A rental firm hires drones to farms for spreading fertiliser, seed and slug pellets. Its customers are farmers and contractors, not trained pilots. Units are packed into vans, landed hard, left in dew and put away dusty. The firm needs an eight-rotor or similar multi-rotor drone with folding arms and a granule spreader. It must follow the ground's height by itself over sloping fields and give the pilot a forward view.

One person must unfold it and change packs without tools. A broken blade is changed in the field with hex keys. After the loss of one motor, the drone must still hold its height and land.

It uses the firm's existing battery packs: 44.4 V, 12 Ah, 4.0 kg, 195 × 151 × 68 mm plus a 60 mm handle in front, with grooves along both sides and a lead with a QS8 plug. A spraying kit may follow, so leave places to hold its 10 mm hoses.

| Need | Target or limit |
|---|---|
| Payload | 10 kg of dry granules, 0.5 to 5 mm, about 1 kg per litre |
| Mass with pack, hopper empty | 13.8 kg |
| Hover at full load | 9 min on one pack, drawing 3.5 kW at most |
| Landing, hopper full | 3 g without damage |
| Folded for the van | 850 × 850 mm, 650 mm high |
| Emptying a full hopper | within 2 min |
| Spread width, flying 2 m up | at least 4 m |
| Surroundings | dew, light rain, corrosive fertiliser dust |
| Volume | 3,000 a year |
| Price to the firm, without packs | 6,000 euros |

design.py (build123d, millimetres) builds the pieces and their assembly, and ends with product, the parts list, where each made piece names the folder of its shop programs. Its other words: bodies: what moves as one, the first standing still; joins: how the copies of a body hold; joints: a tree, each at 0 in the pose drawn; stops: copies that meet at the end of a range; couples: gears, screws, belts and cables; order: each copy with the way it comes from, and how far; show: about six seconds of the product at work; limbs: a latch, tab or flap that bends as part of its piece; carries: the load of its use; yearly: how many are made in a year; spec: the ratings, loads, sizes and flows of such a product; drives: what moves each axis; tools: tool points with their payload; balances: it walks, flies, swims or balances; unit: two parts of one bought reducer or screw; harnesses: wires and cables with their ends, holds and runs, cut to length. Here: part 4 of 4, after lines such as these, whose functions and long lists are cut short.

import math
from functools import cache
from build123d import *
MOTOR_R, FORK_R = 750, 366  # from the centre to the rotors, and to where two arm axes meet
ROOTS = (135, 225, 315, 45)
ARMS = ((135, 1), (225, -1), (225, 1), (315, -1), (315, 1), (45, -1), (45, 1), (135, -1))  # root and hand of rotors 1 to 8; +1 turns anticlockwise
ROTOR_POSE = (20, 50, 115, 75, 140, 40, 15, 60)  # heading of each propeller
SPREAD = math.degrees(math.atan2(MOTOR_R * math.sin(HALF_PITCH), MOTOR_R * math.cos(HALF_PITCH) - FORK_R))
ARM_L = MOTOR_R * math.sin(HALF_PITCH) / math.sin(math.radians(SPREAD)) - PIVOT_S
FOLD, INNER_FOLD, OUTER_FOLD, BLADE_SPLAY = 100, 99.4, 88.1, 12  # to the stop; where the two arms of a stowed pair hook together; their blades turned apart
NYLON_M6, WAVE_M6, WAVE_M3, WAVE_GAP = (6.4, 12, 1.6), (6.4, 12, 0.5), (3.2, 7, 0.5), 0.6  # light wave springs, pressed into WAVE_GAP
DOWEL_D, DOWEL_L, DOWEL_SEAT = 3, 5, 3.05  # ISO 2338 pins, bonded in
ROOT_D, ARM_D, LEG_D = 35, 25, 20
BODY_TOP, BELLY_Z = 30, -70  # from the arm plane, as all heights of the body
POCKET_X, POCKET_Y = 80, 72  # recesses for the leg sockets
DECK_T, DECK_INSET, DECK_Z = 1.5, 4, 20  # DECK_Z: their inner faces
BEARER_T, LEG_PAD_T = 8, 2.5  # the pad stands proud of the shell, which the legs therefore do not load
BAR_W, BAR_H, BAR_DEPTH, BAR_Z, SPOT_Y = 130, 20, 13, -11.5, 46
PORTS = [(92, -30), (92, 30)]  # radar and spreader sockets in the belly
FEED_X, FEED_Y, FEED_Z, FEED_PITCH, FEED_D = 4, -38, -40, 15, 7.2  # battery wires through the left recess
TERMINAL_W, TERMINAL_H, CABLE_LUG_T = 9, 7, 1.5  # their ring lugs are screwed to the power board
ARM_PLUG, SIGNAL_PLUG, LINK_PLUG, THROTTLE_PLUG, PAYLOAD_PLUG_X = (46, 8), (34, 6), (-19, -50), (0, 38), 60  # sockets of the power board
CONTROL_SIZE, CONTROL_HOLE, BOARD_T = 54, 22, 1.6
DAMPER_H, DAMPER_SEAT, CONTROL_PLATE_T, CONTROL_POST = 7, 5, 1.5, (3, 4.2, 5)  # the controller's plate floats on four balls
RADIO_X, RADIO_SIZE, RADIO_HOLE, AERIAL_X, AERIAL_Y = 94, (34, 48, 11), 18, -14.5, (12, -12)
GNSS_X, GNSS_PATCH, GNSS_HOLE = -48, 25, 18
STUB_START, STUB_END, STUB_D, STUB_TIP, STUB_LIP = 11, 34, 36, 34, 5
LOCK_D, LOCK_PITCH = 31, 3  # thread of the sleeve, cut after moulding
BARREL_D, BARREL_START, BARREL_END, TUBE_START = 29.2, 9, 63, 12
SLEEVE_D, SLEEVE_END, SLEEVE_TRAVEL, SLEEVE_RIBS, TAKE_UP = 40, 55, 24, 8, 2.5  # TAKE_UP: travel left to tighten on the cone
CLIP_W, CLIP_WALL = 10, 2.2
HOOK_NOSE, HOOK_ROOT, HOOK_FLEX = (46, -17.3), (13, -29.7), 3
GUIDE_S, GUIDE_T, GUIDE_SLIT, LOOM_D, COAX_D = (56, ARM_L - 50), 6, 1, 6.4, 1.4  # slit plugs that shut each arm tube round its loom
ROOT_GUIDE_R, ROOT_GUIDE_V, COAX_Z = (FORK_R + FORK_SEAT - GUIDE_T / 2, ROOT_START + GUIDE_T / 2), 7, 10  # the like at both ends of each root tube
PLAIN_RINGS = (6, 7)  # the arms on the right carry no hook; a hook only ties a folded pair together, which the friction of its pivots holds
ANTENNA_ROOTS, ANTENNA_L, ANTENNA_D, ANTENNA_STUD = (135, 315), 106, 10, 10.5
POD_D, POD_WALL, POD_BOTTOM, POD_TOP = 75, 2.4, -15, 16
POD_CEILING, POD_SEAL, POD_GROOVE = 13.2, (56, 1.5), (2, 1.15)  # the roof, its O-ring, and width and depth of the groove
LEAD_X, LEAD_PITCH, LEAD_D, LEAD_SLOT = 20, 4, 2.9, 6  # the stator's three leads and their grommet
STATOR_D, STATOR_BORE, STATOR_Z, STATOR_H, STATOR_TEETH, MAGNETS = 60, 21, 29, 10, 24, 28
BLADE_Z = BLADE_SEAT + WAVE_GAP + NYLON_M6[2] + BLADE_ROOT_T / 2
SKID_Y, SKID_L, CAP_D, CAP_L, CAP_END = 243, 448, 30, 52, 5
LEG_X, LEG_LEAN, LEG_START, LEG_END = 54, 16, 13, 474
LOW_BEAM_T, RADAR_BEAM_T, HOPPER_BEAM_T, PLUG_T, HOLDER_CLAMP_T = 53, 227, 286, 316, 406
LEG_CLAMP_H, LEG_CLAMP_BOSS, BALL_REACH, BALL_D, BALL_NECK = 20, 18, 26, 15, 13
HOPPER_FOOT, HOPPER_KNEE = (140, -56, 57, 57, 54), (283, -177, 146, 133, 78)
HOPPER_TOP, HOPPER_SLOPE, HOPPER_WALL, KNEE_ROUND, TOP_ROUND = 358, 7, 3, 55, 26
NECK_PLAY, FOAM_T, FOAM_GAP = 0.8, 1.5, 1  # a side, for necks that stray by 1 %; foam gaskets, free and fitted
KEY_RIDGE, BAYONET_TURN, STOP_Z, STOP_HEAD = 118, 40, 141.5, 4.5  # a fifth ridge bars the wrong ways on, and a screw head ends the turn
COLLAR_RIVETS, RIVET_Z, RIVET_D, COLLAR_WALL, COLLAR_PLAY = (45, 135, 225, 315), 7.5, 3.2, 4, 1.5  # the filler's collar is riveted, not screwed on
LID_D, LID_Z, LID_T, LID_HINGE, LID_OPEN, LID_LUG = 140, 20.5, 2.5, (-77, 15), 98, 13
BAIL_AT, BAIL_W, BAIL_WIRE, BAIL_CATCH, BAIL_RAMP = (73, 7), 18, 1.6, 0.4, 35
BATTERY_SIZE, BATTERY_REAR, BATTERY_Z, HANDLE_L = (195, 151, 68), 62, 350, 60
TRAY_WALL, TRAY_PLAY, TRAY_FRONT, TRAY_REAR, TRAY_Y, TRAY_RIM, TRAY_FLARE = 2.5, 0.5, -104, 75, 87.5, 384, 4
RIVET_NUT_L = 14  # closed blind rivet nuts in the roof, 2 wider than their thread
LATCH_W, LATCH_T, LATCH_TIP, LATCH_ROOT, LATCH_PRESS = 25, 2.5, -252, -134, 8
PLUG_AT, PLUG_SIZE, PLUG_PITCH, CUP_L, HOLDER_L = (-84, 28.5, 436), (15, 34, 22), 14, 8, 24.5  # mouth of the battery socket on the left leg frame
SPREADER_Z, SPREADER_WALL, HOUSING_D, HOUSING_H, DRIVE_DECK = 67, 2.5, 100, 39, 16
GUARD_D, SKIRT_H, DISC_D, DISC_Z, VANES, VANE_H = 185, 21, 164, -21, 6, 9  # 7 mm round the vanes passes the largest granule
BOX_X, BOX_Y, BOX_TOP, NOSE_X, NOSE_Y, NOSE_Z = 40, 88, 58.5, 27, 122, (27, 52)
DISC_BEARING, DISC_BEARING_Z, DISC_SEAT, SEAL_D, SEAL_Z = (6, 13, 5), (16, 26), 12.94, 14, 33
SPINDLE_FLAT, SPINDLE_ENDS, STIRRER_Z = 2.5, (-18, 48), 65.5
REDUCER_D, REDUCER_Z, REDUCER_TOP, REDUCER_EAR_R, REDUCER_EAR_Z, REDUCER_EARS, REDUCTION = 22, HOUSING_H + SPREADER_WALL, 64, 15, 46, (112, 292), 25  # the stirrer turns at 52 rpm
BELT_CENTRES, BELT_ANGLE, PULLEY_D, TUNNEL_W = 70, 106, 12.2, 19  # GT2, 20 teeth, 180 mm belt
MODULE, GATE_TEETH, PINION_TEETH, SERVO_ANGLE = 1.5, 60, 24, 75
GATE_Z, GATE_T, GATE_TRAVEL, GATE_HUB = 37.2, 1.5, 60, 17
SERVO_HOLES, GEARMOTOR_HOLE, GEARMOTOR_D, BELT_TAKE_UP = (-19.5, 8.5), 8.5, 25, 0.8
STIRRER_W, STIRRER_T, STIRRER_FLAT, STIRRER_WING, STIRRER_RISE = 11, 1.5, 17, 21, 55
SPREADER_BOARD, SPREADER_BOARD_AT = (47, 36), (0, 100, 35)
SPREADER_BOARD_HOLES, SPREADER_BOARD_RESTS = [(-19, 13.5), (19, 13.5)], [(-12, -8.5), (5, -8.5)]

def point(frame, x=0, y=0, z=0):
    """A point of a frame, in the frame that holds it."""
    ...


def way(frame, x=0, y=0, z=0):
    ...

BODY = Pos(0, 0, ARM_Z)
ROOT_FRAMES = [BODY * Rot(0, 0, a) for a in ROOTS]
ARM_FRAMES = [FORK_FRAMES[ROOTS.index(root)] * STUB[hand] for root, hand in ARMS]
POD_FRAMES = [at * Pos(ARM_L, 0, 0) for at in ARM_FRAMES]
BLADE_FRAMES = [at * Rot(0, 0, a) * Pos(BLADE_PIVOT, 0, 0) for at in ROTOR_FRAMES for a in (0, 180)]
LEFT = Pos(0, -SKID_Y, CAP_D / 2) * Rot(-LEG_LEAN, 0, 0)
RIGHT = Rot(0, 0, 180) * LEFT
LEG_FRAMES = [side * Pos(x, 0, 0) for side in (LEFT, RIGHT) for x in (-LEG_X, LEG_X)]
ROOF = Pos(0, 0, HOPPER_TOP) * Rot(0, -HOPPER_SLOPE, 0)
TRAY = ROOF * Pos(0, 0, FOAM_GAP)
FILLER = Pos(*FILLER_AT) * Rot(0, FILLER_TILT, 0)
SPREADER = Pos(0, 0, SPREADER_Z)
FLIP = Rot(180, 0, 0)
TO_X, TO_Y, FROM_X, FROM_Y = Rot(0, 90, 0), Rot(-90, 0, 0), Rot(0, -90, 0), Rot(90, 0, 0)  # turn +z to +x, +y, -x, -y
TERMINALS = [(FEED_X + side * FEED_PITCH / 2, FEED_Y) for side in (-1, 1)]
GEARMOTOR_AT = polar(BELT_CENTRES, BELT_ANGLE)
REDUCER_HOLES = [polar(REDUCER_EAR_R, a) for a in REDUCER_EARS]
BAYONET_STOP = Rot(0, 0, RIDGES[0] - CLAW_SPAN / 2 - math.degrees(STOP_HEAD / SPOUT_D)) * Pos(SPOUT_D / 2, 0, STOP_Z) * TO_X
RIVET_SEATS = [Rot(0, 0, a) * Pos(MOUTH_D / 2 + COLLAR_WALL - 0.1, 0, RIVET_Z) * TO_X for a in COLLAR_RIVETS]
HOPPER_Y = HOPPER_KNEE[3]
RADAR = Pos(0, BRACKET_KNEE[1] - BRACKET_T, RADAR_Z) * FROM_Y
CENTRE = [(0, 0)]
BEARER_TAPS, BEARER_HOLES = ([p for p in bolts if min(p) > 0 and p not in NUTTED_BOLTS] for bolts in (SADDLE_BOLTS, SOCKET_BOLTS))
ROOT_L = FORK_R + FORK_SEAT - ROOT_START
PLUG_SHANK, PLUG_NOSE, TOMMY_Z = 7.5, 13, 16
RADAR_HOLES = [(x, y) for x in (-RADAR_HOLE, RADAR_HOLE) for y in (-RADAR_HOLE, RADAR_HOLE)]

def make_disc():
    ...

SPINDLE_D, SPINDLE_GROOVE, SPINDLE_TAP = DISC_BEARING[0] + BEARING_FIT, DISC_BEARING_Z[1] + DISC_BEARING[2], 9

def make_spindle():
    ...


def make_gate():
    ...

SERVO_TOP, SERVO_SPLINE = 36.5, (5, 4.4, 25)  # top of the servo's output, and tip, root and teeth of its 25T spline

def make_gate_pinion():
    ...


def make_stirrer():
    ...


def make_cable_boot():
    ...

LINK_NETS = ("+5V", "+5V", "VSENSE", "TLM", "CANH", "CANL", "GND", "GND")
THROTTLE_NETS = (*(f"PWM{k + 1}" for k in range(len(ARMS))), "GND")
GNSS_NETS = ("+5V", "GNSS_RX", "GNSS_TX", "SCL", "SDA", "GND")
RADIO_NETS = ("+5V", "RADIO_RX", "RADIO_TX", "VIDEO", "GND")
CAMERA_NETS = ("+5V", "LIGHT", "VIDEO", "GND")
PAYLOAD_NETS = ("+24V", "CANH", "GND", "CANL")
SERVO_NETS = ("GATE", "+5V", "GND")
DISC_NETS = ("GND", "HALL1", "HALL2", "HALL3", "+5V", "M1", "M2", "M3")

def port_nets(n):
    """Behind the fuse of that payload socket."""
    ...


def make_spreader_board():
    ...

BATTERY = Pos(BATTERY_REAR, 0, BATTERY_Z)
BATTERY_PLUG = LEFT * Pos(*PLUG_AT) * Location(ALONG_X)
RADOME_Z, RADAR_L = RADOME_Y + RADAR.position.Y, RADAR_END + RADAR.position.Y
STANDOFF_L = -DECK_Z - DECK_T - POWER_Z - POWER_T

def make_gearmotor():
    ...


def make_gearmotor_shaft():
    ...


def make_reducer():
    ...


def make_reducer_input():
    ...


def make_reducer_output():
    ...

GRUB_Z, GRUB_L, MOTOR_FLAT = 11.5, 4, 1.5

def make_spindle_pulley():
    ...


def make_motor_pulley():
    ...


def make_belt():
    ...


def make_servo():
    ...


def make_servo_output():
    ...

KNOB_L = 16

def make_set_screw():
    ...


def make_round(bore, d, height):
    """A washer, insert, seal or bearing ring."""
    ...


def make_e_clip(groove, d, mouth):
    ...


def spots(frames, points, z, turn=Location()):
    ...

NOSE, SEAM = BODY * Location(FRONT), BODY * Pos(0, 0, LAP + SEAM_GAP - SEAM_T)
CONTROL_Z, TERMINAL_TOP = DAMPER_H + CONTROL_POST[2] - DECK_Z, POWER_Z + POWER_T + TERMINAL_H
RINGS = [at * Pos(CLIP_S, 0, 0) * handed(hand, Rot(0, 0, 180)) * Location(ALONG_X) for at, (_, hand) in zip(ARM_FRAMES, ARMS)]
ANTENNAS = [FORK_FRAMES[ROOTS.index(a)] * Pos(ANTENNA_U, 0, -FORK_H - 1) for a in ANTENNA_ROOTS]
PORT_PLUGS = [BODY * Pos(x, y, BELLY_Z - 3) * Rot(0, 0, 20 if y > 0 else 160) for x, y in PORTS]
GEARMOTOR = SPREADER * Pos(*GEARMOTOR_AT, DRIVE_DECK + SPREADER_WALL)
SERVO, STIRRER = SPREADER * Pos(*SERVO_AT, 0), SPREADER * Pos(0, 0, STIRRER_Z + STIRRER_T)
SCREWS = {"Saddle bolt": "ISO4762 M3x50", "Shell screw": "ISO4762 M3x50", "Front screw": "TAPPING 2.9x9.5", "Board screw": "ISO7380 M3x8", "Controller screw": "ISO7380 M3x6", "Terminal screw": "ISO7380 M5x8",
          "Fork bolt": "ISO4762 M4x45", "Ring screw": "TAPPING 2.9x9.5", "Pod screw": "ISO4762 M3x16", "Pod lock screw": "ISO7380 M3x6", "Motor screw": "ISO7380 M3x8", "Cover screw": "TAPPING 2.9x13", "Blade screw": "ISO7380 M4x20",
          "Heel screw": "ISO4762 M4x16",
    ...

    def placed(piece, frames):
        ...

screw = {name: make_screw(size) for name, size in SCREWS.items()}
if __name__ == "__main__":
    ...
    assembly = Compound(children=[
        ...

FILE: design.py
        *placed(make_round(DISC_BEARING[0], 8.2, DISC_BEARING[2]), [SPREADER * Pos(0, 0, z) for z in DISC_BEARING_Z]),  # Spindle bearing inner
        SPREADER * Pos(0, 0, SEAL_Z) * make_round(SPINDLE_D, SEAL_D, 4),  # Spindle seal-1
        SPREADER * make_spindle(),  # Spindle-1
        SPREADER * Pos(0, 0, SPINDLE_GROOVE + 0.05) * make_e_clip(5, 11, 4.11),  # Spindle clip-1
        SPREADER * make_spindle_pulley(),  # Spindle pulley-1
        SPREADER * make_belt(),  # Belt-1
        SPREADER * Pos(*GEARMOTOR_AT, 0) * make_motor_pulley(),  # Motor pulley-1
        *placed(make_set_screw(), spots(SPREADER, [(SPINDLE_FLAT + GRUB_L, 0), (GEARMOTOR_AT[0] + MOTOR_FLAT + GRUB_L, GEARMOTOR_AT[1])], GRUB_Z, TO_X)),  # Pulley screw
        GEARMOTOR * make_gearmotor(),  # Gearmotor-1
        GEARMOTOR * make_gearmotor_shaft(),  # Gearmotor shaft-1
        *placed(screw["Gearmotor screw"], spots(GEARMOTOR, [(-GEARMOTOR_HOLE, 0), (GEARMOTOR_HOLE, 0)], -SPREADER_WALL, FLIP)),  # Gearmotor screw
        SPREADER * make_disc(),  # Disc-1
        SPREADER * make_reducer(),  # Reducer-1
        SPREADER * make_reducer_input(),  # Reducer input-1
        SPREADER * make_reducer_output(),  # Reducer output-1
        *placed(screw["Reducer screw"], spots(SPREADER, REDUCER_HOLES, REDUCER_EAR_Z + 2)),  # Reducer screw
        STIRRER * FLIP * make_stirrer(),  # Stirrer-1
        STIRRER * make_round(3.2, 7, 0.5),  # Stirrer washer-1
        *placed(screw["Spindle screw"], [STIRRER * Pos(0, 0, 0.5), SPREADER * Pos(0, 0, DISC_Z) * FLIP]),  # Spindle screw
        SPREADER * Pos(0, 0, GATE_Z) * make_gate(),  # Gate-1
        SERVO * make_servo(),  # Servo-1
        SERVO * make_servo_output(),  # Servo output-1
        SERVO * make_gate_pinion(),  # Gate pinion-1
        SERVO * Pos(0, 0, GATE_Z + GATE_T) * screw["Pinion screw"],  # Pinion screw-1
        *placed(screw["Servo screw"], spots(SERVO, [(x, 0) for x in SERVO_HOLES], DRIVE_DECK + SPREADER_WALL + 2)),  # Servo screw
        SPREADER * Pos(*SPREADER_BOARD_AT) * make_spreader_board(),  # Spreader board-1
        *placed(screw["Spreader board screw"], spots(SPREADER * Pos(*SPREADER_BOARD_AT), SPREADER_BOARD_HOLES, BOARD_T)),  # Spreader board screw
        SPREADER * Pos(0, NOSE_Y, HOUSING_H) * TO_Y * make_cable_boot(),  # Cable boot-1
    ])


# Pieces
def made(material, finish, *names):
    return {name: {"folder": name.lower().replace(" ", "_"), "material": material, "finish": finish} for name in names}


def unit(name, finish, material, grams, **more):
    return {"bought": name, "finish": finish, "material": material, "grams": grams, **more}


def tapped(d, pitch, points, z0, z1, male=False):
    return [{"male": male, "d": d, "pitch": pitch, "from": [x, y, z0], "to": [x, y, z1]} for x, y in points]


def thread(d, pitch, frame, z0, z1, male):
    return {"male": male, "d": d, "pitch": pitch, "from": point(frame, z=z0), "to": point(frame, z=z1)}


BLACK, ANODISED = "#232428 plastic", "#26272b anodised"
MOTOR = "frameless brushless outrunner motor 6010, 130 rpm/V, 44.4 V 770 W"
RADAR_UNIT = "rotating 24 GHz radar with scan motor, 24 V 12 W, IP67"
PACK = "lithium polymer battery pack 12S 44.4 V 12000 mAh with protection board, thermistor, fuse, lead and QS8 plug"
CAMERA = "FPV camera module with two LED spotlights, 5 V 2 W"
GEARED = "flat brushless planetary gear motor 25 mm with Hall sensors, 6.6:1, 24 V 30 W, 1300 rpm, 0.15 N m"
HOBBY_SERVO = "metal-geared micro servo 23 x 12 mm, 25T spline, 5 V 3 W, 0.3 N m"
REDUCER = f"sealed planetary reducer {REDUCER_D} mm, {REDUCTION}:1, 0.6 N m, stainless, double-D output"
PIECES = {
    **made("aluminium 6061-T6", ANODISED, "Lower deck", "Upper deck", "Root tube", "Arm tube", "Leg", "Skid"),
    **made("ASA", "white plastic", "Top shell", "Bottom shell"),
    **made("ASA", BLACK, "Grille", "Camera bar"),
    **made("PA6-GF30", BLACK, "Fork top", "Fork bottom", "Hinge end", "Sleeve", "Pod", "Blade CCW", "Blade CW", "Cross beam", "Tee", "Battery tray", "Throat", "Spreader housing", "Disc guard", "Disc", "Battery latch", "Battery catch"),
    **made("PA6-GF30 V0", BLACK, "Socket holder"),
    **made("PA6", BLACK, "Arm clip", "Stop ring", "Hose clip"),
    **made("PC", "#e8483c plastic", "Lens"),
    **made("ABS", "#8a7a60 plastic", "Filler collar"),
    **made("PC", "#8e929c plastic", "Lid"),
    **made("HDPE", "#e9e8df plastic", "Hopper"),
    **made("acetal (POM)", "white plastic", "Gate pinion"),
    **made("rubber EPDM", "black rubber", "Root grommet", "Feed grommet", "Lead grommet", "Wire guide", "Root guide", "Skid cap", "Hopper bush", "Outlet lip", "Cable boot"),
    **made("foam", "black foam", "Filter", "Lid gasket", "End gasket", "Side gasket", "Tray gasket", "Neck gasket", "Spout gasket"),
    **made("aluminium 6061-T6", ANODISED, "Saddle", "Leg bearer", "Leg socket", "Leg clamp", "Rail", "Hopper plug"),
    **made("brass C260", "brass", "Control plate"),
    **made("aluminium 5052-H32", ANODISED, "Blade clamp", "Leg pad", "Radar bracket"),
    **made("aluminium A380", "#d0182c paint", "Motor base"),

    **made("aluminium A380", "#303034 paint", "Bell", "Pod cover"),
    **made("stainless steel 303", "stainless steel", "Motor shaft", "Bearing spacer", "Blade bush", "Spindle"),
    **made("stainless steel 304", "stainless steel", "Gate", "Stirrer", "Hopper lug", "Bail"),
    **made("FR4", "green plastic", "Speed controller", "Power board", "Flight controller", "Spreader board"),
    **{name: {"bought": size, "finish": "stainless steel"} for name, size in SCREWS.items()},
    **{f"{name} nut": {"bought": "ISO10511 M3", "finish": "stainless steel"} for name in ("Saddle", "Pod", "Beam", "Bracket", "Tee", "Guide", "Lid")},
    **{f"{name} nut": {"bought": "ISO10511 M4", "finish": "stainless steel"} for name in ("Fork", "Lug")},
    **{f"{name} nut": unit(f"closed blind rivet nut M{d} for plastics", "aluminium", "aluminium 5052-H32", grams, threads=tapped(d, pitch, CENTRE, FOAM_GAP, 1.5 - RIVET_NUT_L))
       for name, d, pitch, grams in (("Tray", 4, 0.7, 0.8), ("Latch", 3, 0.5, 0.6))},
    "Latch screw": {"bought": "ISO10642 M3x16", "finish": "stainless steel"},
    "Bayonet nut": {"bought": "ISO10511 M2.5", "finish": "stainless steel"},
    "Collar rivet": {"bought": f"RIVET {RIVET_D}x{COLLAR_WALL + HOPPER_WALL}", "finish": "aluminium"},
    **{f"{name} pin": {"bought": f"ISO2338 {DOWEL_D}x{DOWEL_L}", "finish": "stainless steel"} for name in ("Arm", "Beam")},
    "Thrust washer": {"bought": "NYLON M4"},
    "Blade washer": {"bought": "NYLON M6"},
    **{f"{name} wave washer": unit(f"wave spring {size[0]} x {size[1]}, free height 1.3, {newtons} N at {WAVE_GAP}", "stainless steel", "stainless spring steel 301", 0.1)
       for name, size, newtons in (("Blade", WAVE_M6, 40), ("Lid", WAVE_M3, 30))},
    "Controller post": {"bought": f"STANDOFF M3x{CONTROL_POST[2]}"},
    "Pod seal": {"bought": f"ORING {POD_SEAL[0]}x{POD_SEAL[1]}"},
    **{f"{name} bearing {race}": {"bought": f"BEARING {size}"} for name, size in (("Motor", 688), ("Spindle", 686)) for race in ("outer", "inner")},
    **{f"{name} washer": unit(f"wide washer ISO 7093 {size}", "stainless steel", "stainless steel 304", grams) for name, size, grams in (("Lug", "M4", 0.8), ("Motor", "M3", 0.35))},
    "Payload seal": {"bought": "ORING 8x1"},
    "Antenna nut": {"bought": "ISO4035 M6x0.75", "finish": "stainless steel"},
    "Pulley screw": {"bought": "ISO4026 M3x4"},
    "Shaft clip": {"bought": "DIN6799 6"},
    "Spindle clip": {"bought": "DIN6799 5"},
    "Stirrer washer": {"bought": "ISO7089 M3", "finish": "stainless steel"},
    **{f"{name} insert": {"bought": "INSERT M3x4"} for name in ("Shell", "Throat")},
    "Standoff": unit(f"hexagon spacer M3 x {STANDOFF_L:g}, tapped through", "aluminium", "aluminium 6061-T6", 1.4, threads=tapped(3, 0.5, CENTRE, 0, STANDOFF_L)),
    "Thermal pad": unit("self-adhesive thermal gap pad 38 x 12, 5 thick before fitting", "grey rubber", "silicone", 4),
    "Damper": unit("hollow silicone damping ball 10 x 7, 30 Shore A, for 5 mm holes", "blue rubber", "silicone", 0.4),
    "Terminal": unit("solder-in power terminal M5, 16 pins, 180 A", "nickel", "brass C360", 4.5, threads=tapped(5, 0.8, CENTRE, 0, TERMINAL_H)),
    "Stator": unit(MOTOR, "copper", "electrical steel M270-35A", 135),
    "Magnet ring": unit(MOTOR, "#4a4846 paint", "mild steel S235", 60),
    "Battery": unit(PACK, "#17181a plastic", "PC-ABS V0", 3980),
    "Battery plug": unit(PACK, "#e8b418 plastic", "PA6", 20),
    "Battery socket": unit("QS8 anti-spark socket, 8 mm contacts with cups for AWG6, 110 A, 180 A peak", "#e8b418 plastic", "PA6", 24),
    "Radar base": unit(RADAR_UNIT, BLACK, "aluminium A380", 170, threads=tapped(3, 0.5, RADAR_HOLES, 0, 8)),
    "Radar scanner": unit(RADAR_UNIT, "green plastic", "aluminium 6061-T6", 110),
    "Radome": unit(RADAR_UNIT, "#77797e plastic", "PC", 120),
    "Antenna": unit("2.4 GHz rod antenna with M6 x 0.75 stud and coax lead", BLACK, "ABS", 12, threads=tapped(6, 0.75, CENTRE, 0, ANTENNA_STUD, male=True)),
    "Camera": unit(CAMERA, "black plastic", "ABS", 18),
    "Spotlight": unit(CAMERA, "#f0d040 plastic", "PC", 0.5),
    "Radio": unit("2.4 GHz control and video radio module, 5 V 4 W", "aluminium", "aluminium 6061-T6", 40, threads=tapped(3, 0.5, [(0, -RADIO_HOLE), (0, RADIO_HOLE)], 0, 7.5)),
    "Satellite receiver": unit("GNSS receiver with patch antenna and compass, 5 V 0.3 W", "#c9b99a plastic", "ABS", 24, threads=tapped(3, 0.5, [(0, -GNSS_HOLE), (0, GNSS_HOLE)], 0, -7.5)),
    "Payload socket": unit("M8 panel socket, 4 pins, 4 A, with leads", "nickel", "brass C360", 6, threads=tapped(8, 0.5, CENTRE, 0, 8, male=True) + tapped(8, 1, CENTRE, -3, -9, male=True)),
    "Payload socket nut": unit("panel nut M8 x 0.5", "nickel", "brass C360", 1, threads=tapped(8, 0.5, CENTRE, 0, 2.5)),
    "Payload plug": unit("M8 angled plug, 4 pins, 4 A", BLACK, "PA6", 8, threads=tapped(8, 1, CENTRE, 0, -6.5)),
    "Gearmotor": unit(GEARED, "zinc steel", "mild steel S235", 90, threads=tapped(3, 0.5, [(-GEARMOTOR_HOLE, 0), (GEARMOTOR_HOLE, 0)], 0, 5)),
    "Gearmotor shaft": unit(GEARED, "steel", "steel C45", 3),
    "Reducer": unit(REDUCER, "stainless steel", "stainless steel 304", 38),
    "Reducer input": unit(REDUCER, "steel", "steel C45", 5),
    "Reducer output": unit(REDUCER, "stainless steel", "stainless steel 304", 5, threads=tapped(3, 0.5, CENTRE, STIRRER_Z + STIRRER_T, STIRRER_Z + STIRRER_T - SPINDLE_TAP)),
    "Servo": unit(HOBBY_SERVO, "blue plastic", "ABS", 13),
    "Servo output": unit(HOBBY_SERVO, "brass", "brass C360", 1.5, threads=tapped(2.5, 0.45, CENTRE, SERVO_TOP, SERVO_TOP - 6)),
    "Spindle pulley": unit("GT2 pulley, 20 teeth, 6 mm bore, flanged", "aluminium", "aluminium 6061-T6", 5, threads=[thread(3, 0.5, Pos(0, 0, GRUB_Z) * TO_X, 3, 8, False)]),
    "Motor pulley": unit("GT2 pulley, 20 teeth, 4 mm bore, plain", "aluminium", "aluminium 6061-T6", 3.5, threads=[thread(3, 0.5, Pos(0, 0, GRUB_Z) * TO_X, 2, PULLEY_D / 2, False)]),
    "Belt": unit("GT2 toothed belt 180 x 6", "black rubber", "rubber CR", 2),
    "Spindle seal": unit("rotary lip seal 6 x 14 x 4", "black rubber", "rubber NBR", 1),
    "Lock knob": unit(f"star knob screw M5 x {KNOB_L}", BLACK, "PA6", 9, threads=tapped(5, 0.8, CENTRE, 0, -KNOB_L, male=True)),
}
PIECES["Hinge end"]["threads"] = [thread(LOCK_D, LOCK_PITCH, TO_X, STUB_END + 4, BARREL_END, True)]
PIECES["Sleeve"]["threads"] = tapped(LOCK_D, LOCK_PITCH, CENTRE, STUB_END + 4, SLEEVE_END)
PIECES["Leg bearer"]["threads"] = tapped(3, 0.5, BEARER_TAPS, -BEARER_T / 2, BEARER_T / 2)
PIECES["Bail"]["flexible"] = True
PIECES["Hopper plug"]["threads"] = tapped(5, 0.8, CENTRE, -1.5, -PLUG_SHANK, male=True)
PIECES["Leg clamp"]["threads"] = [thread(5, 0.8, TO_X, LEG_D / 2, LEG_CLAMP_BOSS, False)]


# Bodies, joints and the order of assembly
def some(name, *numbers):
    return [f"{name}-{n}" for n in numbers]


def every(name, count, group=0):
    return some(name, *range(group * count + 1, (group + 1) * count + 1))


def ones(*names):
    return [f"{name}-1" for name in names]


def put(copies, side=None, travel=0, **more):
    return {"put": [copies] if isinstance(copies, str) else copies, **({"from": list(side), "travel": travel} if side else {}), **more}


def hinge(name, on, frame, axis=(0, 0, 1), **more):
    return {"name": name, "type": "hinge", "on": on, "moves": name, "at": point(frame), "axis": way(frame, *axis), **more}


def stowed(k):
    """Rotor k turned across its arm, with both blades folded toward the fork."""
    root, hand = ARMS[k]
    return {f"rotor {k + 1}": round(hand * (root + hand * SPREAD + 90 + BLADE_SPLAY - ROTOR_POSE[k]) % 360), f"blade {k + 1}a": 90 * hand, f"blade {k + 1}b": -90 * hand}


UP, DOWN = (0, 0, 1), (0, 0, -1)
SEAM_STRIPS, CATCH = every("End gasket", 2) + every("Side gasket", 2), ones("Battery catch") + every("Catch screw", 4)
BLADE_SWING, UNSCREW = (-120, 120), 360 * SLEEVE_TRAVEL / LOCK_PITCH
bodies, joints, joins, stops, drives, order = {"frame": ones("Lower deck")}, [], [], [], [], []

order += [
    put("Lower deck-1"), put(every("Standoff", 4), DOWN, 10), put(every("Board screw", 4), UP, 15),
    put(every("Damper", 4) + ones("Radio"), UP, 10), put(some("Board screw", 11, 12), DOWN, 15),
    {"group": "control plate", "steps": [put("Control plate-1"), put(every("Controller post", 4), DOWN, 10)]},
    put("@control plate", UP, 10), put("Flight controller-1", UP, 10), put(every("Controller screw", 4), UP, 15),
    put(every("Saddle", 4), UP, 10),
]
for k, at in enumerate(ROOT_FRAMES):
    order += [put(f"Root tube-{k + 1}", UP, 30), put(f"Root grommet-{k + 1}", way(at, 1), ROOT_L)]
    joins += [[f"{name}-{k + 1}", f"Root tube-{k + 1}", how] for name, how in (("Root grommet", "press"), ("Root guide", "press"), ("Fork bottom", "glue"))]  # the fork's top comes off, to change an arm
    joins.append([f"Root guide-{k + 5}", f"Root tube-{k + 1}", "press"])
order += [
    put(every("Saddle", 4, 1), UP, 30),
    {"group": "upper deck", "steps": [put("Upper deck-1"), put("Satellite receiver-1", DOWN, 15), put(some("Board screw", 5, 6), UP, 15)]},
    put("@upper deck", UP, 30), put(every("Leg bearer", 4), DOWN, 10), put(every("Saddle bolt", 20), UP, 60), put(every("Saddle nut", 8), DOWN, 10),
]
fork_bottoms = every("Fork bottom", 4)
for n, k in enumerate(map(ROOTS.index, ANTENNA_ROOTS), 1):
    order.append({"group": f"antenna {n}", "steps": [put(fork_bottoms[k]), put(f"Antenna-{n}", DOWN, 15), put(f"Antenna nut-{n}", UP, 15)]})
    fork_bottoms[k] = f"@antenna {n}"

arm_fittings = []
for k, (_, hand) in enumerate(ARMS):
    n, at, out = k + 1, ARM_FRAMES[k], way(ARM_FRAMES[k], 1)
    own = lambda *names: [f"{name}-{n}" for name in names]
    end, arm, sleeve, pod, base, bell, shaft, magnets, stator = own("Hinge end", "Arm tube", "Sleeve", "Pod", "Motor base", "Bell", "Motor shaft", "Magnet ring", "Stator")
    clip = f"Stop ring-{PLAIN_RINGS.index(k) + 1}" if k in PLAIN_RINGS else f"Arm clip-{n}"
    fork = f"Fork top-{ROOTS.index(ARMS[k][0]) + 1}"
    outer, inner, guides = (every(name, 2, k) for name in ("Motor bearing outer", "Motor bearing inner", "Wire guide"))
    bodies[f"arm {n}"] = [end, arm, clip, pod, base, stator, *outer, *guides, *own("Arm pin", "Ring screw", "Lens", "Speed controller", "Thermal pad", "Pod cover", "Pod seal", "Lead grommet"), *some("Pod lock screw", n, n + 8),
                          *every("Pod screw", 2, k), *every("Pod nut", 2, k), *every("Motor screw", 4, k), *every("Motor washer", 4, k), *every("Cover screw", 4, k)]
    bodies[f"sleeve {n}"] = [sleeve]
    bodies[f"rotor {n}"] = [bell, shaft, magnets, *inner, *own("Shaft clip", "Bearing spacer", "Blade clamp"), *every("Blade washer", 2, k + 8),
                            *[copy for name in ("Blade screw", "Hub screw", "Blade bush", "Blade wave washer", "Blade washer") for copy in every(name, 2, k)]]
    joints += [
        hinge(f"arm {n}", "frame", at, (0, 0, hand), range=[0, FOLD], after={**stowed(k), **stowed((k + hand) % len(ARMS)), f"sleeve {n}": UNSCREW}, holds_by=[sleeve, fork]),
        {**hinge(f"sleeve {n}", f"arm {n}", at * Pos(STUB_END, 0, 0), (1, 0, 0), range=[0, UNSCREW]), "type": "screw", "pitch": LOCK_PITCH},
        hinge(f"rotor {n}", f"arm {n}", POD_FRAMES[k] * Pos(0, 0, STATOR_Z), (0, 0, hand)),
    ]
    stops += [{"joint": f"arm {n}", "at": a, "between": [end, fork]} for a in (0, FOLD)] + [{"joint": f"sleeve {n}", "at": UNSCREW, "between": [sleeve, clip]}]
    drives.append({"joint": f"rotor {n}", "by": [stator, magnets], "rated": 0.9, "peak": 1.3, "speed": 5800 * 6, "brake": False})
    for j, blade in enumerate(every("Blade CCW" if hand > 0 else "Blade CW", 2, k // 2)):
        name = f"blade {n}{'ab'[j]}"
        bodies[name] = [blade]
        joints.append(hinge(name, f"rotor {n}", BLADE_FRAMES[2 * k + j] * Pos(0, 0, BLADE_Z), (0, 0, hand), range=list(BLADE_SWING), holds_by=[f"Blade washer-{2 * k + j + 1}", blade]))
    joins += [[end, arm, "glue"], [f"Arm pin-{n}", end, "glue"], [f"Lead grommet-{n}", base, "press"], [clip, arm, "clamp"], [pod, arm, "clamp"], [f"Lens-{n}", pod, "glue"], [*own("Thermal pad", "Pod cover"), "glue"], *[[guide, arm, "press"] for guide in guides],
              [stator, base, "glue"], [magnets, bell, "glue"], [shaft, bell, "press"], *[[race, base, "glue"] for race in outer], *[[race, shaft, "press"] for race in inner]]
    order.append({"group": f"arm {n}", "steps": [put(arm), put(guides[0], way(at, -1), 60), put(guides[1], out, 40), put(end, way(at, -1), 60), put(f"Arm pin-{n}", UP, 10)]})
    arm_fittings += [put(sleeve, out, ARM_L), put(clip, out, ARM_L), put(f"Ring screw-{n}", way(RINGS[k], -1), 15), put(pod, out, 50), put(f"Pod lock screw-{n}", UP, 10), put(f"Pod lock screw-{n + 8}", DOWN, 10),
                     put(every("Pod screw", 2, k), way(at, 0, 1), 25), put(every("Pod nut", 2, k), way(at, 0, -1), 15), put(f"Lens-{n}", out, 15)]
order += [put(f"Root guide-{k + first}", way(at, side), 10) for first, side in ((1, 1), (5, -1)) for k, at in enumerate(ROOT_FRAMES)]  # once the looms lie in the open tubes
order += [
    {"group": "power board", "steps": [put("Power board-1"), put(every("Terminal", 2), UP, 10)]}, put("@power board", DOWN, 15), put(some("Board screw", 7, 8, 9, 10), DOWN, 15),
    *[put(copy, DOWN, 30) for copy in fork_bottoms], put(every("Thrust washer", 8), UP, 30), *[put(f"@arm {k + 1}", UP, 50) for k in range(len(ARMS))],
    put(every("Thrust washer", 8, 1), UP, 10), put(every("Fork top", 4), UP, 40), put(every("Fork bolt", 16), UP, 55), put(every("Fork nut", 16), DOWN, 15), *arm_fittings, put(every("Pod seal", 8), UP, 5),
]
for k in range(len(ARMS)):
    n = k + 1
    races = lambda j: [f"Motor bearing outer-{2 * k + j}", f"Motor bearing inner-{2 * k + j}"]
    order += [
        {"group": f"rotor {n}", "steps": [put(f"Bell-{n}"), put(f"Magnet ring-{n}", DOWN, 10), put(f"Motor shaft-{n}", UP, 60)]},
        {"group": f"motor {n}", "steps": [put(f"Motor base-{n}"), put(races(2), DOWN, 30), put(f"Bearing spacer-{n}", DOWN, 30), put(races(1), DOWN, 15), put(f"Lead grommet-{n}", UP, 10), put(f"Stator-{n}", UP, 30),
                                          put(f"@rotor {n}", UP, 40), put(f"Shaft clip-{n}", way(ARM_FRAMES[k], -1), 10)]},
        put(f"@motor {n}", UP, 20), put(every("Motor washer", 4, k), DOWN, 35), put(every("Motor screw", 4, k), DOWN, 40),
        {"group": f"cover {n}", "steps": [put(f"Pod cover-{n}"), put(f"Thermal pad-{n}", UP, 10), put(f"Speed controller-{n}", UP, 10)]},
        put(f"@cover {n}", DOWN, 25), put(every("Cover screw", 4, k), DOWN, 20),
    ]

FORWARD, AFT, ROOF_UP, LID_UP = way(NOSE, z=1), way(NOSE, z=-1), way(ROOF, z=1), way(FILLER, z=1)
order += [
    {"group": "belly", "steps": [
        put("Bottom shell-1"), put("Filter-1", FORWARD, 10), put("Grille-1", FORWARD, 20), put(ones("Camera") + every("Spotlight", 2), FORWARD, 10), put("Camera bar-1", FORWARD, 25),
        put(every("Front screw", 4), AFT, 15), put(every("Payload seal", 2), DOWN, 5), put(every("Payload socket", 2), DOWN, 15), put(every("Payload socket nut", 2), UP, 15)]},
    put("@belly", DOWN, 90), put(every("Leg pad", 4), DOWN, 40), put(every("Leg socket", 4), DOWN, 40), put(every("Heel screw", 4), DOWN, 50), put(every("Socket bolt", 8), UP, 60),
]


def leg_frame(k, beams, fittings=()):
    """The steps that build one side of the landing gear."""
    side = (LEFT, RIGHT)[k]
    outside, inside = way(side, y=-1), way(side, y=1)
    return [
        put(f"Skid-{k + 1}"), *[put(f"{name}-{2 * k + j}", way(side, x), SKID_L / 2) for name in ("Tee", "Skid cap") for j, x in ((1, -1), (2, 1))],
        put(every("Leg", 2, k), way(side, z=1), 50), put(every("Tee screw", 2, k), outside, 40), put(every("Tee nut", 2, k), inside, 15),
        *[put(f"Cross beam-{beam}", way(side, z=1), LEG_END) for beam in beams], put(every("Beam pin", 2, k), inside, 10), *fittings,
        put(every("Beam screw", 4, k), outside, 25), put(every("Beam nut", 4, k), inside, 15),
    ]


LEFT_UP, LEFT_IN = way(LEFT, z=1), way(LEFT, y=1)
order += [
    {"group": "radar", "steps": [put(ones("Radar base", "Radar scanner", "Radome")), put("Radar bracket-1", (0, 1, 0), 20), put(every("Radar screw", 4), (0, 1, 0), 15)]},
    {"group": "left gear", "steps": leg_frame(0, (2, 5, 1), [
        put(some("Leg clamp", 1, 2), LEFT_UP, 200), put("Leg clamp-3", LEFT_UP, 100), put(every("Clamp screw", 3), LEFT_IN, 15), put(every("Hopper plug", 2), LEFT_IN, 15),
        put("@radar", (0, -1, 0), 60), put(every("Bracket screw", 2), way(LEFT, y=-1), 25), put(every("Bracket nut", 2), LEFT_IN, 15)])},
    put("@left gear", way(LEFT, z=-1), 60),
    {"group": "inlet", "steps": [put("Battery socket-1"), put("Socket holder-1", (1, 0, 0), 35)]},  # its wires are soldered on the bench
    put("@inlet", (-1, 0, 0), 60), put("Holder screw-1", LEFT_IN, 25), put("Feed grommet-1", (0, -1, 0), 15), put(every("Terminal screw", 2), UP, 70),
    {"group": "top shell", "steps": [put("Top shell-1"), put(every("Shell insert", 4), DOWN, 20), put(SEAM_STRIPS, DOWN, 5)]},
    put("@top shell", UP, 70), put(every("Rail", 2), DOWN, 20), put(every("Shell screw", 4), DOWN, 60),
    {"group": "latch", "steps": [put("Battery latch-1"), put("Battery catch-1", ROOF_UP, 10), put(every("Catch screw", 4), ROOF_UP, 15)]},
    {"group": "tray", "steps": [put("Battery tray-1"), put("Tray gasket-1", DOWN, 30)]},
    {"group": "collar", "steps": [put("Filler collar-1"), put("Neck gasket-1", way(FILLER, z=-1), 20)]},
    {"group": "hopper", "steps": [
        put("Hopper-1"), put(every("Hopper bush", 2), (0, -1, 0), 25), put("Hopper lug-1", (0, 1, 0), 10), put(every("Lug screw", 2), (0, 1, 0), 15), *[put(every(name, 2), path=[[0, -HOPPER_Y, 0], [0, 0, 100]]) for name in ("Lug washer", "Lug nut")],
        put("Bayonet screw-1", way(BAYONET_STOP, z=1), 15), put("Bayonet nut-1", path=[way(BAYONET_STOP, z=-10), [0, 0, -30]]),
        put(every("Tray nut", 4) + every("Latch nut", 2), ROOF_UP, 20),
        put("@tray", UP, 40), put("@latch", ROOF_UP, 10), put(every("Tray screw", 4) + every("Latch screw", 2), ROOF_UP, 20),
        *[put(every(name, 2, k), (0, y * out, 0), 15) for k, y in enumerate((-1, 1)) for name, out in (("Guide stud", -1), ("Guide nut", 1))],
        put("@collar", LID_UP, 25), *[put(f"Collar rivet-{n}", way(FILLER * at, z=1), 15) for n, at in enumerate(RIVET_SEATS, 1)],
        put("Lid gasket-1", LID_UP, 10), put("Lid-1", LID_UP, 20), put(every("Lid wave washer", 2), LID_UP, 15), put("Lid screw-1", (0, 1, 0), 40), put("Lid nut-1", (0, -1, 0), 10), put("Bail-1", in_place="opened")]},
    put("@hopper", (0, 1, 0), 300),
    {"group": "right gear", "steps": leg_frame(1, (4, 3))},
    put("@right gear", way(RIGHT, z=-1), 60), put("Beam screw-9", way(RIGHT, y=-1), 25), put("Beam nut-9", way(RIGHT, y=1), 10),
    *[put(every(name, 2, k), way(side, 1), 16) for name in ("Socket screw", "Hose clip", "Hose clip screw") for k, side in enumerate((LEFT, RIGHT))],
    {"group": "throat", "steps": [put("Throat-1"), put(every("Throat insert", 4), DOWN, 10), put(ones("Outlet lip", "Spout gasket"), UP, 45)]},
    {"group": "spindle", "steps": [put("Spindle-1"), put("Spindle clip-1", (-1, 0, 0), 15), put(["Spindle bearing outer-2", "Spindle bearing inner-2"], DOWN, 55)]},
    *[{"group": name.lower(), "steps": [put(f"{name}-1"), put(f"Pulley screw-{n}", (1, 0, 0), 10)]} for n, name in enumerate(("Spindle pulley", "Motor pulley"), 1)],
    {"group": "spreader", "steps": [
        put("Spreader housing-1"), put("@spindle", UP, 80),  # pressed in by its bearing's outer ring
        put(["Spindle bearing outer-1", "Spindle bearing inner-1"], DOWN, 45),  # pressed by both rings, with the spindle's end and the hub on the anvil
        put("Spindle seal-1", UP, 30), put("@spindle pulley", DOWN, 45),
        put(ones("Gearmotor", "Gearmotor shaft"), UP, 50), put(every("Gearmotor screw", 2), DOWN, 25), put("@motor pulley", DOWN, 20),
        put("Belt-1", in_place="wound"),  # an endless belt, hung on the flanged pulley and slid onto the plain one
        put(ones("Servo", "Servo output"), UP, 45), put(every("Servo screw", 2), UP, 30), put("Gate-1", UP, 20), put("Gate pinion-1", UP, 15), put("Pinion screw-1", UP, 15),
        put("Spreader board-1", UP, 15), put(every("Spreader board screw", 2), UP, 15), put("Cable boot-1", UP, 15),
        put("@throat", UP, 30), put("Disc guard-1", DOWN, 30), put(every("Column screw", 4), DOWN, 55),
        put(ones("Reducer", "Reducer input", "Reducer output"), UP, 45), put(every("Reducer screw", 2), UP, 40),
        put("Stirrer-1", UP, 40), put("Stirrer washer-1", UP, 40), put("Spindle screw-1", UP, 40), put("Disc-1", DOWN, 30), put("Spindle screw-2", DOWN, 15)]},
    put("@spreader", DOWN, 40, turn={"at": point(SPREADER), "axis": UP, "angle": BAYONET_TURN}), put("Lock knob-1", (0, 1, 0), 30), put(every("Payload plug", 2), DOWN, 10),
    *[put(every(name, 16), UP, 15) for name in ("Blade bush", "Blade wave washer", "Blade washer")], put(every("Blade CCW", 8) + every("Blade CW", 8), UP, 20), put(every("Blade washer", 16, 1), UP, 10),
    put(every("Blade clamp", 8), UP, 10), put(every("Hub screw", 16), UP, 15), put(every("Blade screw", 16), UP, 25),
    put(ones("Battery", "Battery plug"), (-1, 0, 0), 330),  # the pack presses the catch down as it rides over it
]

bodies |= {
    "disc": ones("Spindle", "Spindle clip", "Spindle pulley", "Pulley screw", "Disc", "Reducer input") + ["Spindle screw-2"] + every("Spindle bearing inner", 2),
    "stirrer": ones("Reducer output", "Stirrer", "Stirrer washer", "Spindle screw"),
    "disc motor": ones("Gearmotor shaft", "Motor pulley") + ["Pulley screw-2"],
    "gate": ones("Gate"),
    "gate servo": ones("Servo output", "Gate pinion", "Pinion screw"),
    "radar": ones("Radar scanner"),
    "lid": ones("Lid"),
    "bail": ones("Bail"),
    "battery": ones("Battery", "Battery plug"),  # the lead is limp, and its plug is pulled by hand before the pack slides
}
BAIL_OPEN = 227
joints += [
    hinge("disc", "frame", SPREADER * Pos(0, 0, DRIVE_DECK)),
    hinge("stirrer", "frame", SPREADER * Pos(0, 0, REDUCER_TOP - 3)),
    hinge("disc motor", "frame", GEARMOTOR),
    hinge("gate", "frame", SPREADER * Pos(0, 0, GATE_Z), range=[0, GATE_TRAVEL]),  # open as drawn, shut at the end of its travel
    hinge("gate servo", "frame", SERVO * Pos(0, 0, 30)),
    hinge("radar", "frame", RADAR * Pos(0, 0, RADOME_Z)),
    hinge("lid", "frame", FILLER * Pos(LID_HINGE[0], 0, LID_HINGE[1]), (0, -1, 0), range=[0, LID_OPEN], after={"bail": 90}, holds_by=ones("Lid wave washer", "Lid")),
    hinge("bail", "frame", FILLER * Pos(BAIL_AT[0], 0, BAIL_AT[1]), (0, 1, 0), range=[0, BAIL_OPEN], holds_by=ones("Bail", "Lid")),
    {**hinge("battery", "frame", BATTERY, (-1, 0, 0), range=[0, BATTERY_SIZE[0]], after={"latch": LATCH_PRESS}, comes_out=True), "type": "slide"},
]
joins += [
    *[[f"Tee-{n}", f"Skid-{(n + 1) // 2}", "glue"] for n in range(1, 5)],
    *[[f"Tee-{n}", f"Leg-{n}", "glue"] for n in range(1, 5)],
    *[[f"Skid cap-{n}", f"Skid-{(n + 1) // 2}", "press"] for n in range(1, 5)],
    *[[f"Leg socket-{n}", f"Leg-{n}", "clamp"] for n in range(1, 5)],
    *[[f"Cross beam-{n}", leg, "clamp"] for n in range(1, 6) for leg in every("Leg", 2, n in (3, 4))],
    *[[f"Leg clamp-{n}", f"Leg-{leg}", "clamp"] for n, leg in ((1, 1), (2, 2), (3, 1))],
    *[[f"Beam pin-{n}", f"Cross beam-{beam}", "glue"] for n, beam in enumerate((1, 1, 3, 3), 1)],
    *[[f"Hopper bush-{n}", "Hopper-1", "press"] for n in (1, 2)],
    *[[ball, plate, "snap"] for ball in every("Damper", 4) for plate in ones("Lower deck", "Control plate")],
    *[[post, "Control plate-1", "press"] for post in every("Controller post", 4)],
    *[[terminal, "Power board-1", "solder"] for terminal in every("Terminal", 2)],
    *[ones(a, b) + [how] for a, b, how in (
        ("Battery socket", "Socket holder", "glue"), ("Feed grommet", "Bottom shell", "press"), ("Neck gasket", "Filler collar", "glue"), ("Lid gasket", "Filler collar", "glue"),
        ("Tray gasket", "Battery tray", "glue"), ("Spout gasket", "Throat", "glue"), ("Outlet lip", "Throat", "glue"), ("Spindle seal", "Spreader housing", "press"))],
    *[[nut, "Hopper-1", "crimp"] for nut in every("Tray nut", 4) + every("Latch nut", 2)],
    *[[strip, "Top shell-1", "glue"] for strip in SEAM_STRIPS],
    *[[race, "Spreader housing-1", "press"] for race in every("Spindle bearing outer", 2)],
    *[[race, "Spindle-1", "press"] for race in every("Spindle bearing inner", 2)],
    *[[insert, host, "press"] for name, host in (("Throat", "Throat-1"), ("Shell", "Top shell-1")) for insert in every(f"{name} insert", 4)],
]
drives += [
    {"joint": "disc", "by": ones("Gearmotor", "Gearmotor shaft"), "rated": 0.15, "peak": 0.21, "speed": 1300 * 6, "brake": False},
    {"joint": "gate", "by": ones("Servo", "Servo output"), "rated": 0.25, "peak": 0.7, "speed": 160, "brake": False},
    {"joint": "radar", "by": ones("Radar base", "Radar scanner"), "rated": 0.02, "peak": 0.05, "speed": 900 * 6, "brake": False},
]
STOWED = {joint: angle for k in range(len(ARMS)) for joint, angle in stowed(k).items()}


def flown(turns):
    return {**{joint: angle + 360 * turns for joint, angle in STOWED.items() if "rotor" in joint}, "radar": 180 * turns, "disc": 300 * turns}


HOOKS = [f"hook {k + 1}" for k in range(len(ARMS)) if k not in PLAIN_RINGS]
limbs = [{"name": name, "of": f"Arm clip-{k + 1}", "box": [[HOOK_ROOT[0], -32, -CLIP_W], [HOOK_NOSE[0] + 5, -16, CLIP_W]], "at": point(RINGS[k], *HOOK_ROOT), "axis": way(RINGS[k], z=-1), "range": [0, HOOK_FLEX]}
         for k, name in enumerate(HOOKS)]
limbs.append({"name": "latch", "of": "Battery latch-1", "with": CATCH, "box": [[LATCH_TIP - 1, -20, 0], [LATCH_ROOT, 20, 30]],
              "at": point(TRAY, LATCH_ROOT, 0, TRAY_WALL + LATCH_T / 2), "axis": [0, -1, 0], "range": [0, LATCH_PRESS]})


def folded(hand, angle):
    return {f"arm {k + 1}": angle for k, arm in enumerate(ARMS) if arm[1] == hand}


show = [
    {"move": flown(4), "seconds": 2.1, "steady": True},
    {"move": {**flown(6), "gate": GATE_TRAVEL}, "seconds": 1, "steady": True},
    {"move": {**{joint: angle for joint, angle in STOWED.items() if "blade" in joint}, **{f"sleeve {k + 1}": UNSCREW for k in range(len(ARMS))}}, "seconds": 0.8},
    {"move": {**folded(-1, INNER_FOLD), **dict.fromkeys(HOOKS[::2], HOOK_FLEX)}, "seconds": 0.9},  # the pods themselves press the hooks aside
    {"move": folded(1, OUTER_FOLD), "seconds": 0.9},
    {"move": dict.fromkeys(HOOKS[::2], 0), "seconds": 0.2},
]


# VARM1 to 8: power board, each fused at 20 A, by XT30 and AWG16 silicone to a speed controller (9.6 A, peak 17 A, which it limits by its shunt) and its motor
# +24V: power board, to the two payload sockets, each fused at 2 A: radar 0.5 A; spreader board 1.4 A, with its three-phase bridge (limited to 1.75 A) and Hall inputs for the disc motor, and 5 V for the gate servo
# +5V: power board, fused at 2 A, to the flight controller, and on to radio 0.8 A, camera and spotlights 0.4 A, satellite receiver 0.1 A
# The flight controller stops the rotors by their throttle lines, and reaches radar and spreader by CAN
ARM_AMPS, CABLE_D = 9.6, 5


def on_board(copy, number, **more):
    return {"board": copy, "ref": f"J{number}", **more}


def lead(copy, frame, out, row, by="lead", **more):
    return {"on": copy, "by": by, "at": point(frame), "out": way(frame, *out), "row": way(frame, *row), **more}


def dab(copy, frame, along=(1, 0, 0), by="glue"):
    return {"by": by, "on": copy, "at": point(frame), "along": way(frame, *along)}


def tie(copy, frame, along=(1, 0, 0)):
    return {"tie": copy, "at": point(frame), "along": way(frame, *along)}


def grip(copy, frame, along=(1, 0, 0), **more):
    return {"by": copy, "at": point(frame), "along": way(frame, *along), **more}


def colour(net):
    return "red" if net[0] == "+" else "black" if net == "GND" else "blue" if net in DISC_NETS[-3:] else "white"


def pin_to_pin(nets, a, b, size, amps):
    return [[net, f"{a}.{n}", f"{b}.{n}", f"{size} {colour(net)}", 0.02 if colour(net) == "white" else amps] for n, net in enumerate(nets, 1)]


def cable(kind, d, a, b, nets, amps):
    return {"kind": kind, "d": d, "from": a, "to": b, "cores": [[net, str(n), str(n), colour(net), 0.02 if colour(net) == "white" else amps] for n, net in enumerate(nets, 1)]}


def jumper(name, after, a, b, route, nets, size, amps, holds=None, cover=None, jacket=0):
    """A harness with two ends: single wires, or the cores of a cable with a jacket of that diameter."""
    run = {"via": ["a", *route, "b"], **({"cover": cover} if cover else {})}
    copper = {"cables": [cable(f"{len(nets)}x{size} silicone flex cable", jacket, "a", "b", nets, amps)]} if jacket else {"wires": pin_to_pin(nets, "a", "b", size, amps)}
    return {"name": name, "after": after, "ends": {"a": a, "b": b}, "holds": holds or {}, "runs": [run], **copper}


def in_body(*points):
    return [point(BODY, *p) for p in points]


POWER, CONTROL, SPREADER_CONTROL = ones("Power board", "Flight controller", "Spreader board")
harnesses = []
for k, (angle, hand) in enumerate(ARMS):
    n, r, esc, arm, pod = k + 1, ROOTS.index(angle), f"Speed controller-{k + 1}", ARM_FRAMES[k], POD_FRAMES[k]
    root = ROOT_FRAMES[r]
    harnesses += [{
        "name": f"Arm {n}", "after": f"Arm tube-{n}",
        "ends": {"power": on_board(POWER, 5 + 2 * n, keyed="numbered"), "signal": on_board(POWER, 6 + 2 * n, keyed="numbered"),
                 "supply": on_board(esc, 1, out=UP), "throttle": on_board(esc, 2, fitted_in_place=True)},
        "holds": {**{name: grip(guide, root * Pos(u, hand * ROOT_GUIDE_V), after=guide) for name, guide, u in zip(("fork", "root"), some("Root guide", r + 1, r + 5), ROOT_GUIDE_R)},
                  **{name: grip(guide, arm * Pos(s, 0), after=guide) for name, guide, s in zip(("hinge", "pod"), every("Wire guide", 2, k), GUIDE_S)}},
        "runs": [["power", 56, point(root, 58, hand * 7, -4), "root"], ["signal", 85, point(root, 45, hand * 17, -20), point(root, 64, hand * 12, 3), "root"],
                 {"via": ["root", 267, "fork", 112, point(arm, -6, -6 * hand), "hinge", 301, "pod"], "cover": "braid"},
                 {"via": ["pod", 84, *[point(pod, *p) for p in ((-30, -3, 1), (-14, -14, 1), (-3, -6, 2), (-10, 4, 6), (-20, 3, 4))], "supply"], "dressed": True},  # loops, to connect the board while it hangs under the pod
                 ["pod", 90, *[point(pod, *p) for p in ((-32, 5, 5), (-22, 14, 6), (-14, 9, 9), (-22, -6, 8), (-32, -8, 1))], "throttle"]],
        "wires": [[f"VARM{n}>VIN", "power.2", "supply.1", "AWG16 silicone red", ARM_AMPS], ["GND", "power.1", "supply.2", "AWG16 silicone black", ARM_AMPS]],
        "cables": [cable("3x0.05 flex cable", 2, "signal", "throttle", (f"PWM{n}>PWM", "TLM", "GND"), 0.02)],
    }, {
        "name": f"Motor {n}", "after": f"@motor {n}",
        "ends": {"a": on_board(esc, 3, out=UP), "b": lead(f"Stator-{n}", pod * Pos(LEAD_X, 0, POD_TOP - 1), DOWN, (0, 1, 0), pitch=LEAD_PITCH)},
        "runs": [{"via": ["a", 74, *[point(pod, *p) for p in ((17, -7, 3), (6, -8, 6), (0, 4, 4), (7, 14, 2), (17, 9, 3))], "b"], "dressed": True}],
        "wires": [[phase, f"a.{j}", f"b.{j}", "AWG16 silicone black", 12] for j, phase in enumerate("UVW", 1)],
    }]

for n, (net, side, paint, length) in enumerate((("VBAT", -1, "red", 79), ("GND", 1, "black", 103)), 1):
    x, y = TERMINALS[n - 1]
    harnesses.append({
        "name": f"Battery {paint}", "after": "Battery socket-1",
        "ends": {"a": lead("Battery socket-1", BATTERY_PLUG * Pos(0, -side * PLUG_PITCH / 2, PLUG_SIZE[2] + CUP_L), UP, (0, 1, 0), by="solder"),
                 "b": lead(f"Terminal-{n}", BODY * Pos(x, y, TERMINAL_TOP), (0, -1, 0), UP, by="ring M5", after="Feed grommet-1")},
        "holds": {"wall": grip("Feed grommet-1", BODY * Pos(x, -POCKET_Y, FEED_Z), (0, 1, 0), after="Feed grommet-1")},
        "runs": [["a", length, "wall", 23, "b"]], "wires": [[net, "a.1", "b.1", f"AWG6 silicone {paint}", 83]],
    })

harnesses += [
    jumper(name, "@power board", on_board(POWER, number + 2), on_board(CONTROL, number), [length, *in_body((x, y, -10), (x / 2, y * 0.7, 13))], nets, "AWG26 silicone", amps)
    for name, number, (x, y), length, nets, amps in (("Controller supply", 1, LINK_PLUG, 90, LINK_NETS, 0.75), ("Throttles", 2, THROTTLE_PLUG, 80, THROTTLE_NETS, 0.02))
] + [
    jumper("Satellite receiver", "@power board", lead("Satellite receiver-1", BODY * Pos(GNSS_X, GNSS_HOLE + 4, DECK_Z - 4), (0, 1, 0), (1, 0, 0), pitch=1.25), on_board(CONTROL, 3),
           [67, *in_body((-36, 34, 15), (-23, 18, 14))], GNSS_NETS, 0.08, 0.1, jacket=2.5),
    jumper("Radio", "@power board", lead("Radio-1", BODY * Pos(RADIO_X - RADIO_SIZE[0] / 2, 0, 6 - DECK_Z), (-1, 0, 0), (0, 1, 0), pitch=1.25), on_board(CONTROL, 4),
           [86, *in_body((34, 0, 13))], RADIO_NETS, 0.08, 0.8, jacket=2.7),
    jumper("Camera", "@belly", lead("Camera-1", NOSE * Pos(0, BAR_Z, 0), DOWN, (1, 0, 0), pitch=1.25), on_board(CONTROL, 5),
           [48, "deck", 82, *in_body((-33, -8, 9))], CAMERA_NETS, 0.08, 0.4, {"deck": dab("Lower deck-1", BODY * Pos(-78, -6, 1.5 - DECK_Z), by="tape")}, jacket=2.2),
    jumper("Gate servo", SPREADER_CONTROL, lead("Servo-1", SERVO * Pos(6, 0, 7), (1, 0, 0), (0, 1, 0), pitch=1.25), on_board(SPREADER_CONTROL, 3),
           [95, *[point(SPREADER, *p) for p in ((30, 67, 7), (19, 71, 12), (17, 72, 23), (0, 79, 31), (0, 78, 47), (2, 82, 51))]], SERVO_NETS, "AWG26 silicone", 0.6),
    jumper("Disc motor", SPREADER_CONTROL, lead("Gearmotor-1", GEARMOTOR * Pos(GEARMOTOR_D / 2, 0, 30), (1, 0, 0), (0, 1, 0), pitch=1.25), on_board(SPREADER_CONTROL, 2),
           [44, point(SPREADER, 0, 72, 51), point(SPREADER, -11, 81, 52)], DISC_NETS, "AWG26 silicone", 1.25),
]

for n, (angle, y, route) in enumerate(zip(ANTENNA_ROOTS, AERIAL_Y, ([85, "deck", 100, *in_body((62, 16, 0))], [65, *in_body((54, -36, 8), (62, -16, 0))])), 1):
    r = ROOTS.index(angle)
    root = ROOT_FRAMES[r]
    holds = {name: grip(guide, root * Pos(u, ROOT_GUIDE_V, COAX_Z), after=guide) for name, guide, u in zip(("fork", "root"), some("Root guide", r + 1, r + 5), ROOT_GUIDE_R)}
    holds["deck"] = dab("Upper deck-1", BODY * Pos(10, 56, DECK_Z - 0.8), by="tape")
    harnesses.append({
        "name": f"Antenna {n}", "after": f"Antenna-{n}", "holds": {name: hold for name, hold in holds.items() if name in ("fork", "root", *route)},
        "ends": {"a": lead(f"Antenna-{n}", ANTENNAS[n - 1] * Pos(0, 0, ANTENNA_STUD), UP, (0, 1, 0)),
                 "b": lead("Radio-1", BODY * Pos(RADIO_X + AERIAL_X, y, RADIO_SIZE[2] + 1.2 - DECK_Z), UP, (0, 1, 0), by="U.FL", exit=[-1, 0, 0], keyed="either socket")},
        "runs": [["a", 55, point(root, FORK_R + 10, 0, 8), "fork", 268, "root", *route, "b"]],
        "cables": [{"kind": "coax", "d": 1.37, "from": "a", "to": "b", "amps": 0.1}],
    })

for n, (name, leg, aft, amps, device, route) in enumerate((
        ("Radar", 2, 1, 0.5, lead("Radar base-1", RADAR * Pos(0, 0, -6), DOWN, (1, 0, 0)), [150, [22, -155, 172], [62, -186, 172]]),
        ("Spreader", 3, -1, 1.4, on_board(SPREADER_CONTROL, 1, after="Cable boot-1", fitted_in_place=True), [17, "boot", 180, [8, 168, 108], [50, 182, 140], [69, 194, 185]])), 1):
    frame, plug = LEG_FRAMES[leg - 1], PORT_PLUGS[n - 1] * Pos(0, 18, -13)
    holds = {name: tie(f"Leg-{leg}", frame * Pos(aft * (LEG_D + CABLE_D) / 2, 0, t), UP) for name, t in (("low", 198), ("middle", 256), ("high", 368))}
    if "boot" in route:
        holds["boot"] = grip("Cable boot-1", SPREADER * Pos(0, NOSE_Y, HOUSING_H), (0, 1, 0), after="Cable boot-1")
    harnesses += [
        jumper(f"{name} socket", "@belly", lead(f"Payload socket-{n}", BODY * Pos(*PORTS[n - 1], BELLY_Z + 8), UP, (0, 1, 0), pitch=1.6), on_board(POWER, 4 + n, keyed="either socket"),
               [70, *in_body((74, PORTS[n - 1][1], -28))], port_nets(n), "AWG24 silicone", amps, cover="twisted"),
        {"name": f"{name} cable", "after": f"Payload plug-{n}", "holds": holds,
         "ends": {"a": device, "b": lead(f"Payload socket-{n}", plug, (0, 1, 0), (1, 0, 0), by="M8 4", drawn=f"Payload plug-{n}", keyed="either socket")},
         "runs": [["a", *route, "low", 62, point(frame, aft * 18, 0, RADAR_BEAM_T), "middle", 116, point(frame, aft * 19, 0, HOPPER_BEAM_T + 15), "high", 125, "b"]],
         "cables": [cable("4x0.2 twisted-pair flex cable", CABLE_D, "a", "b", PAYLOAD_NETS, amps)]},
    ]

product = {
    "name": "Eight-rotor agricultural drone with granule spreader",
    "yearly": 3000,
    "pieces": PIECES,
    "bodies": bodies,
    "joins": joins,
    "joints": joints,
    "stops": stops,
    "limbs": limbs,
    "couples": [{"follows": "disc motor", "drive": "disc", "ratio": 1, "between": ones("Motor pulley", "Spindle pulley"), "belt": "Belt-1"},
                {"follows": "stirrer", "drive": "disc", "ratio": 1 / REDUCTION, "between": ones("Reducer output", "Reducer input"), "unit": True},
                {"follows": "gate servo", "drive": "gate", "ratio": -GATE_TEETH / PINION_TEETH, "between": ones("Gate pinion", "Gate")}],
    "drives": drives,
    "tools": [{"on": "Hopper-1", "at": [0, 0, HOPPER_KNEE[0]], "payload_kg": 10}],  # granules, which lie in the whole hopper
    "carries": [{"on": ones("Hopper"), "newtons": 100}],
    "balances": True,
    "harnesses": harnesses,
    "order": order,
    "show": show,
    "spec": {"grams": 13800, "size": [None, None, 578], "volts": 44.4, "watts": 3500, "run_hours": 0.15,
             "loads": [{"on": "Hopper-1", "newtons": 470, "way": DOWN}]},  # hopper, granules, battery and spreader in a landing at 3 g
}
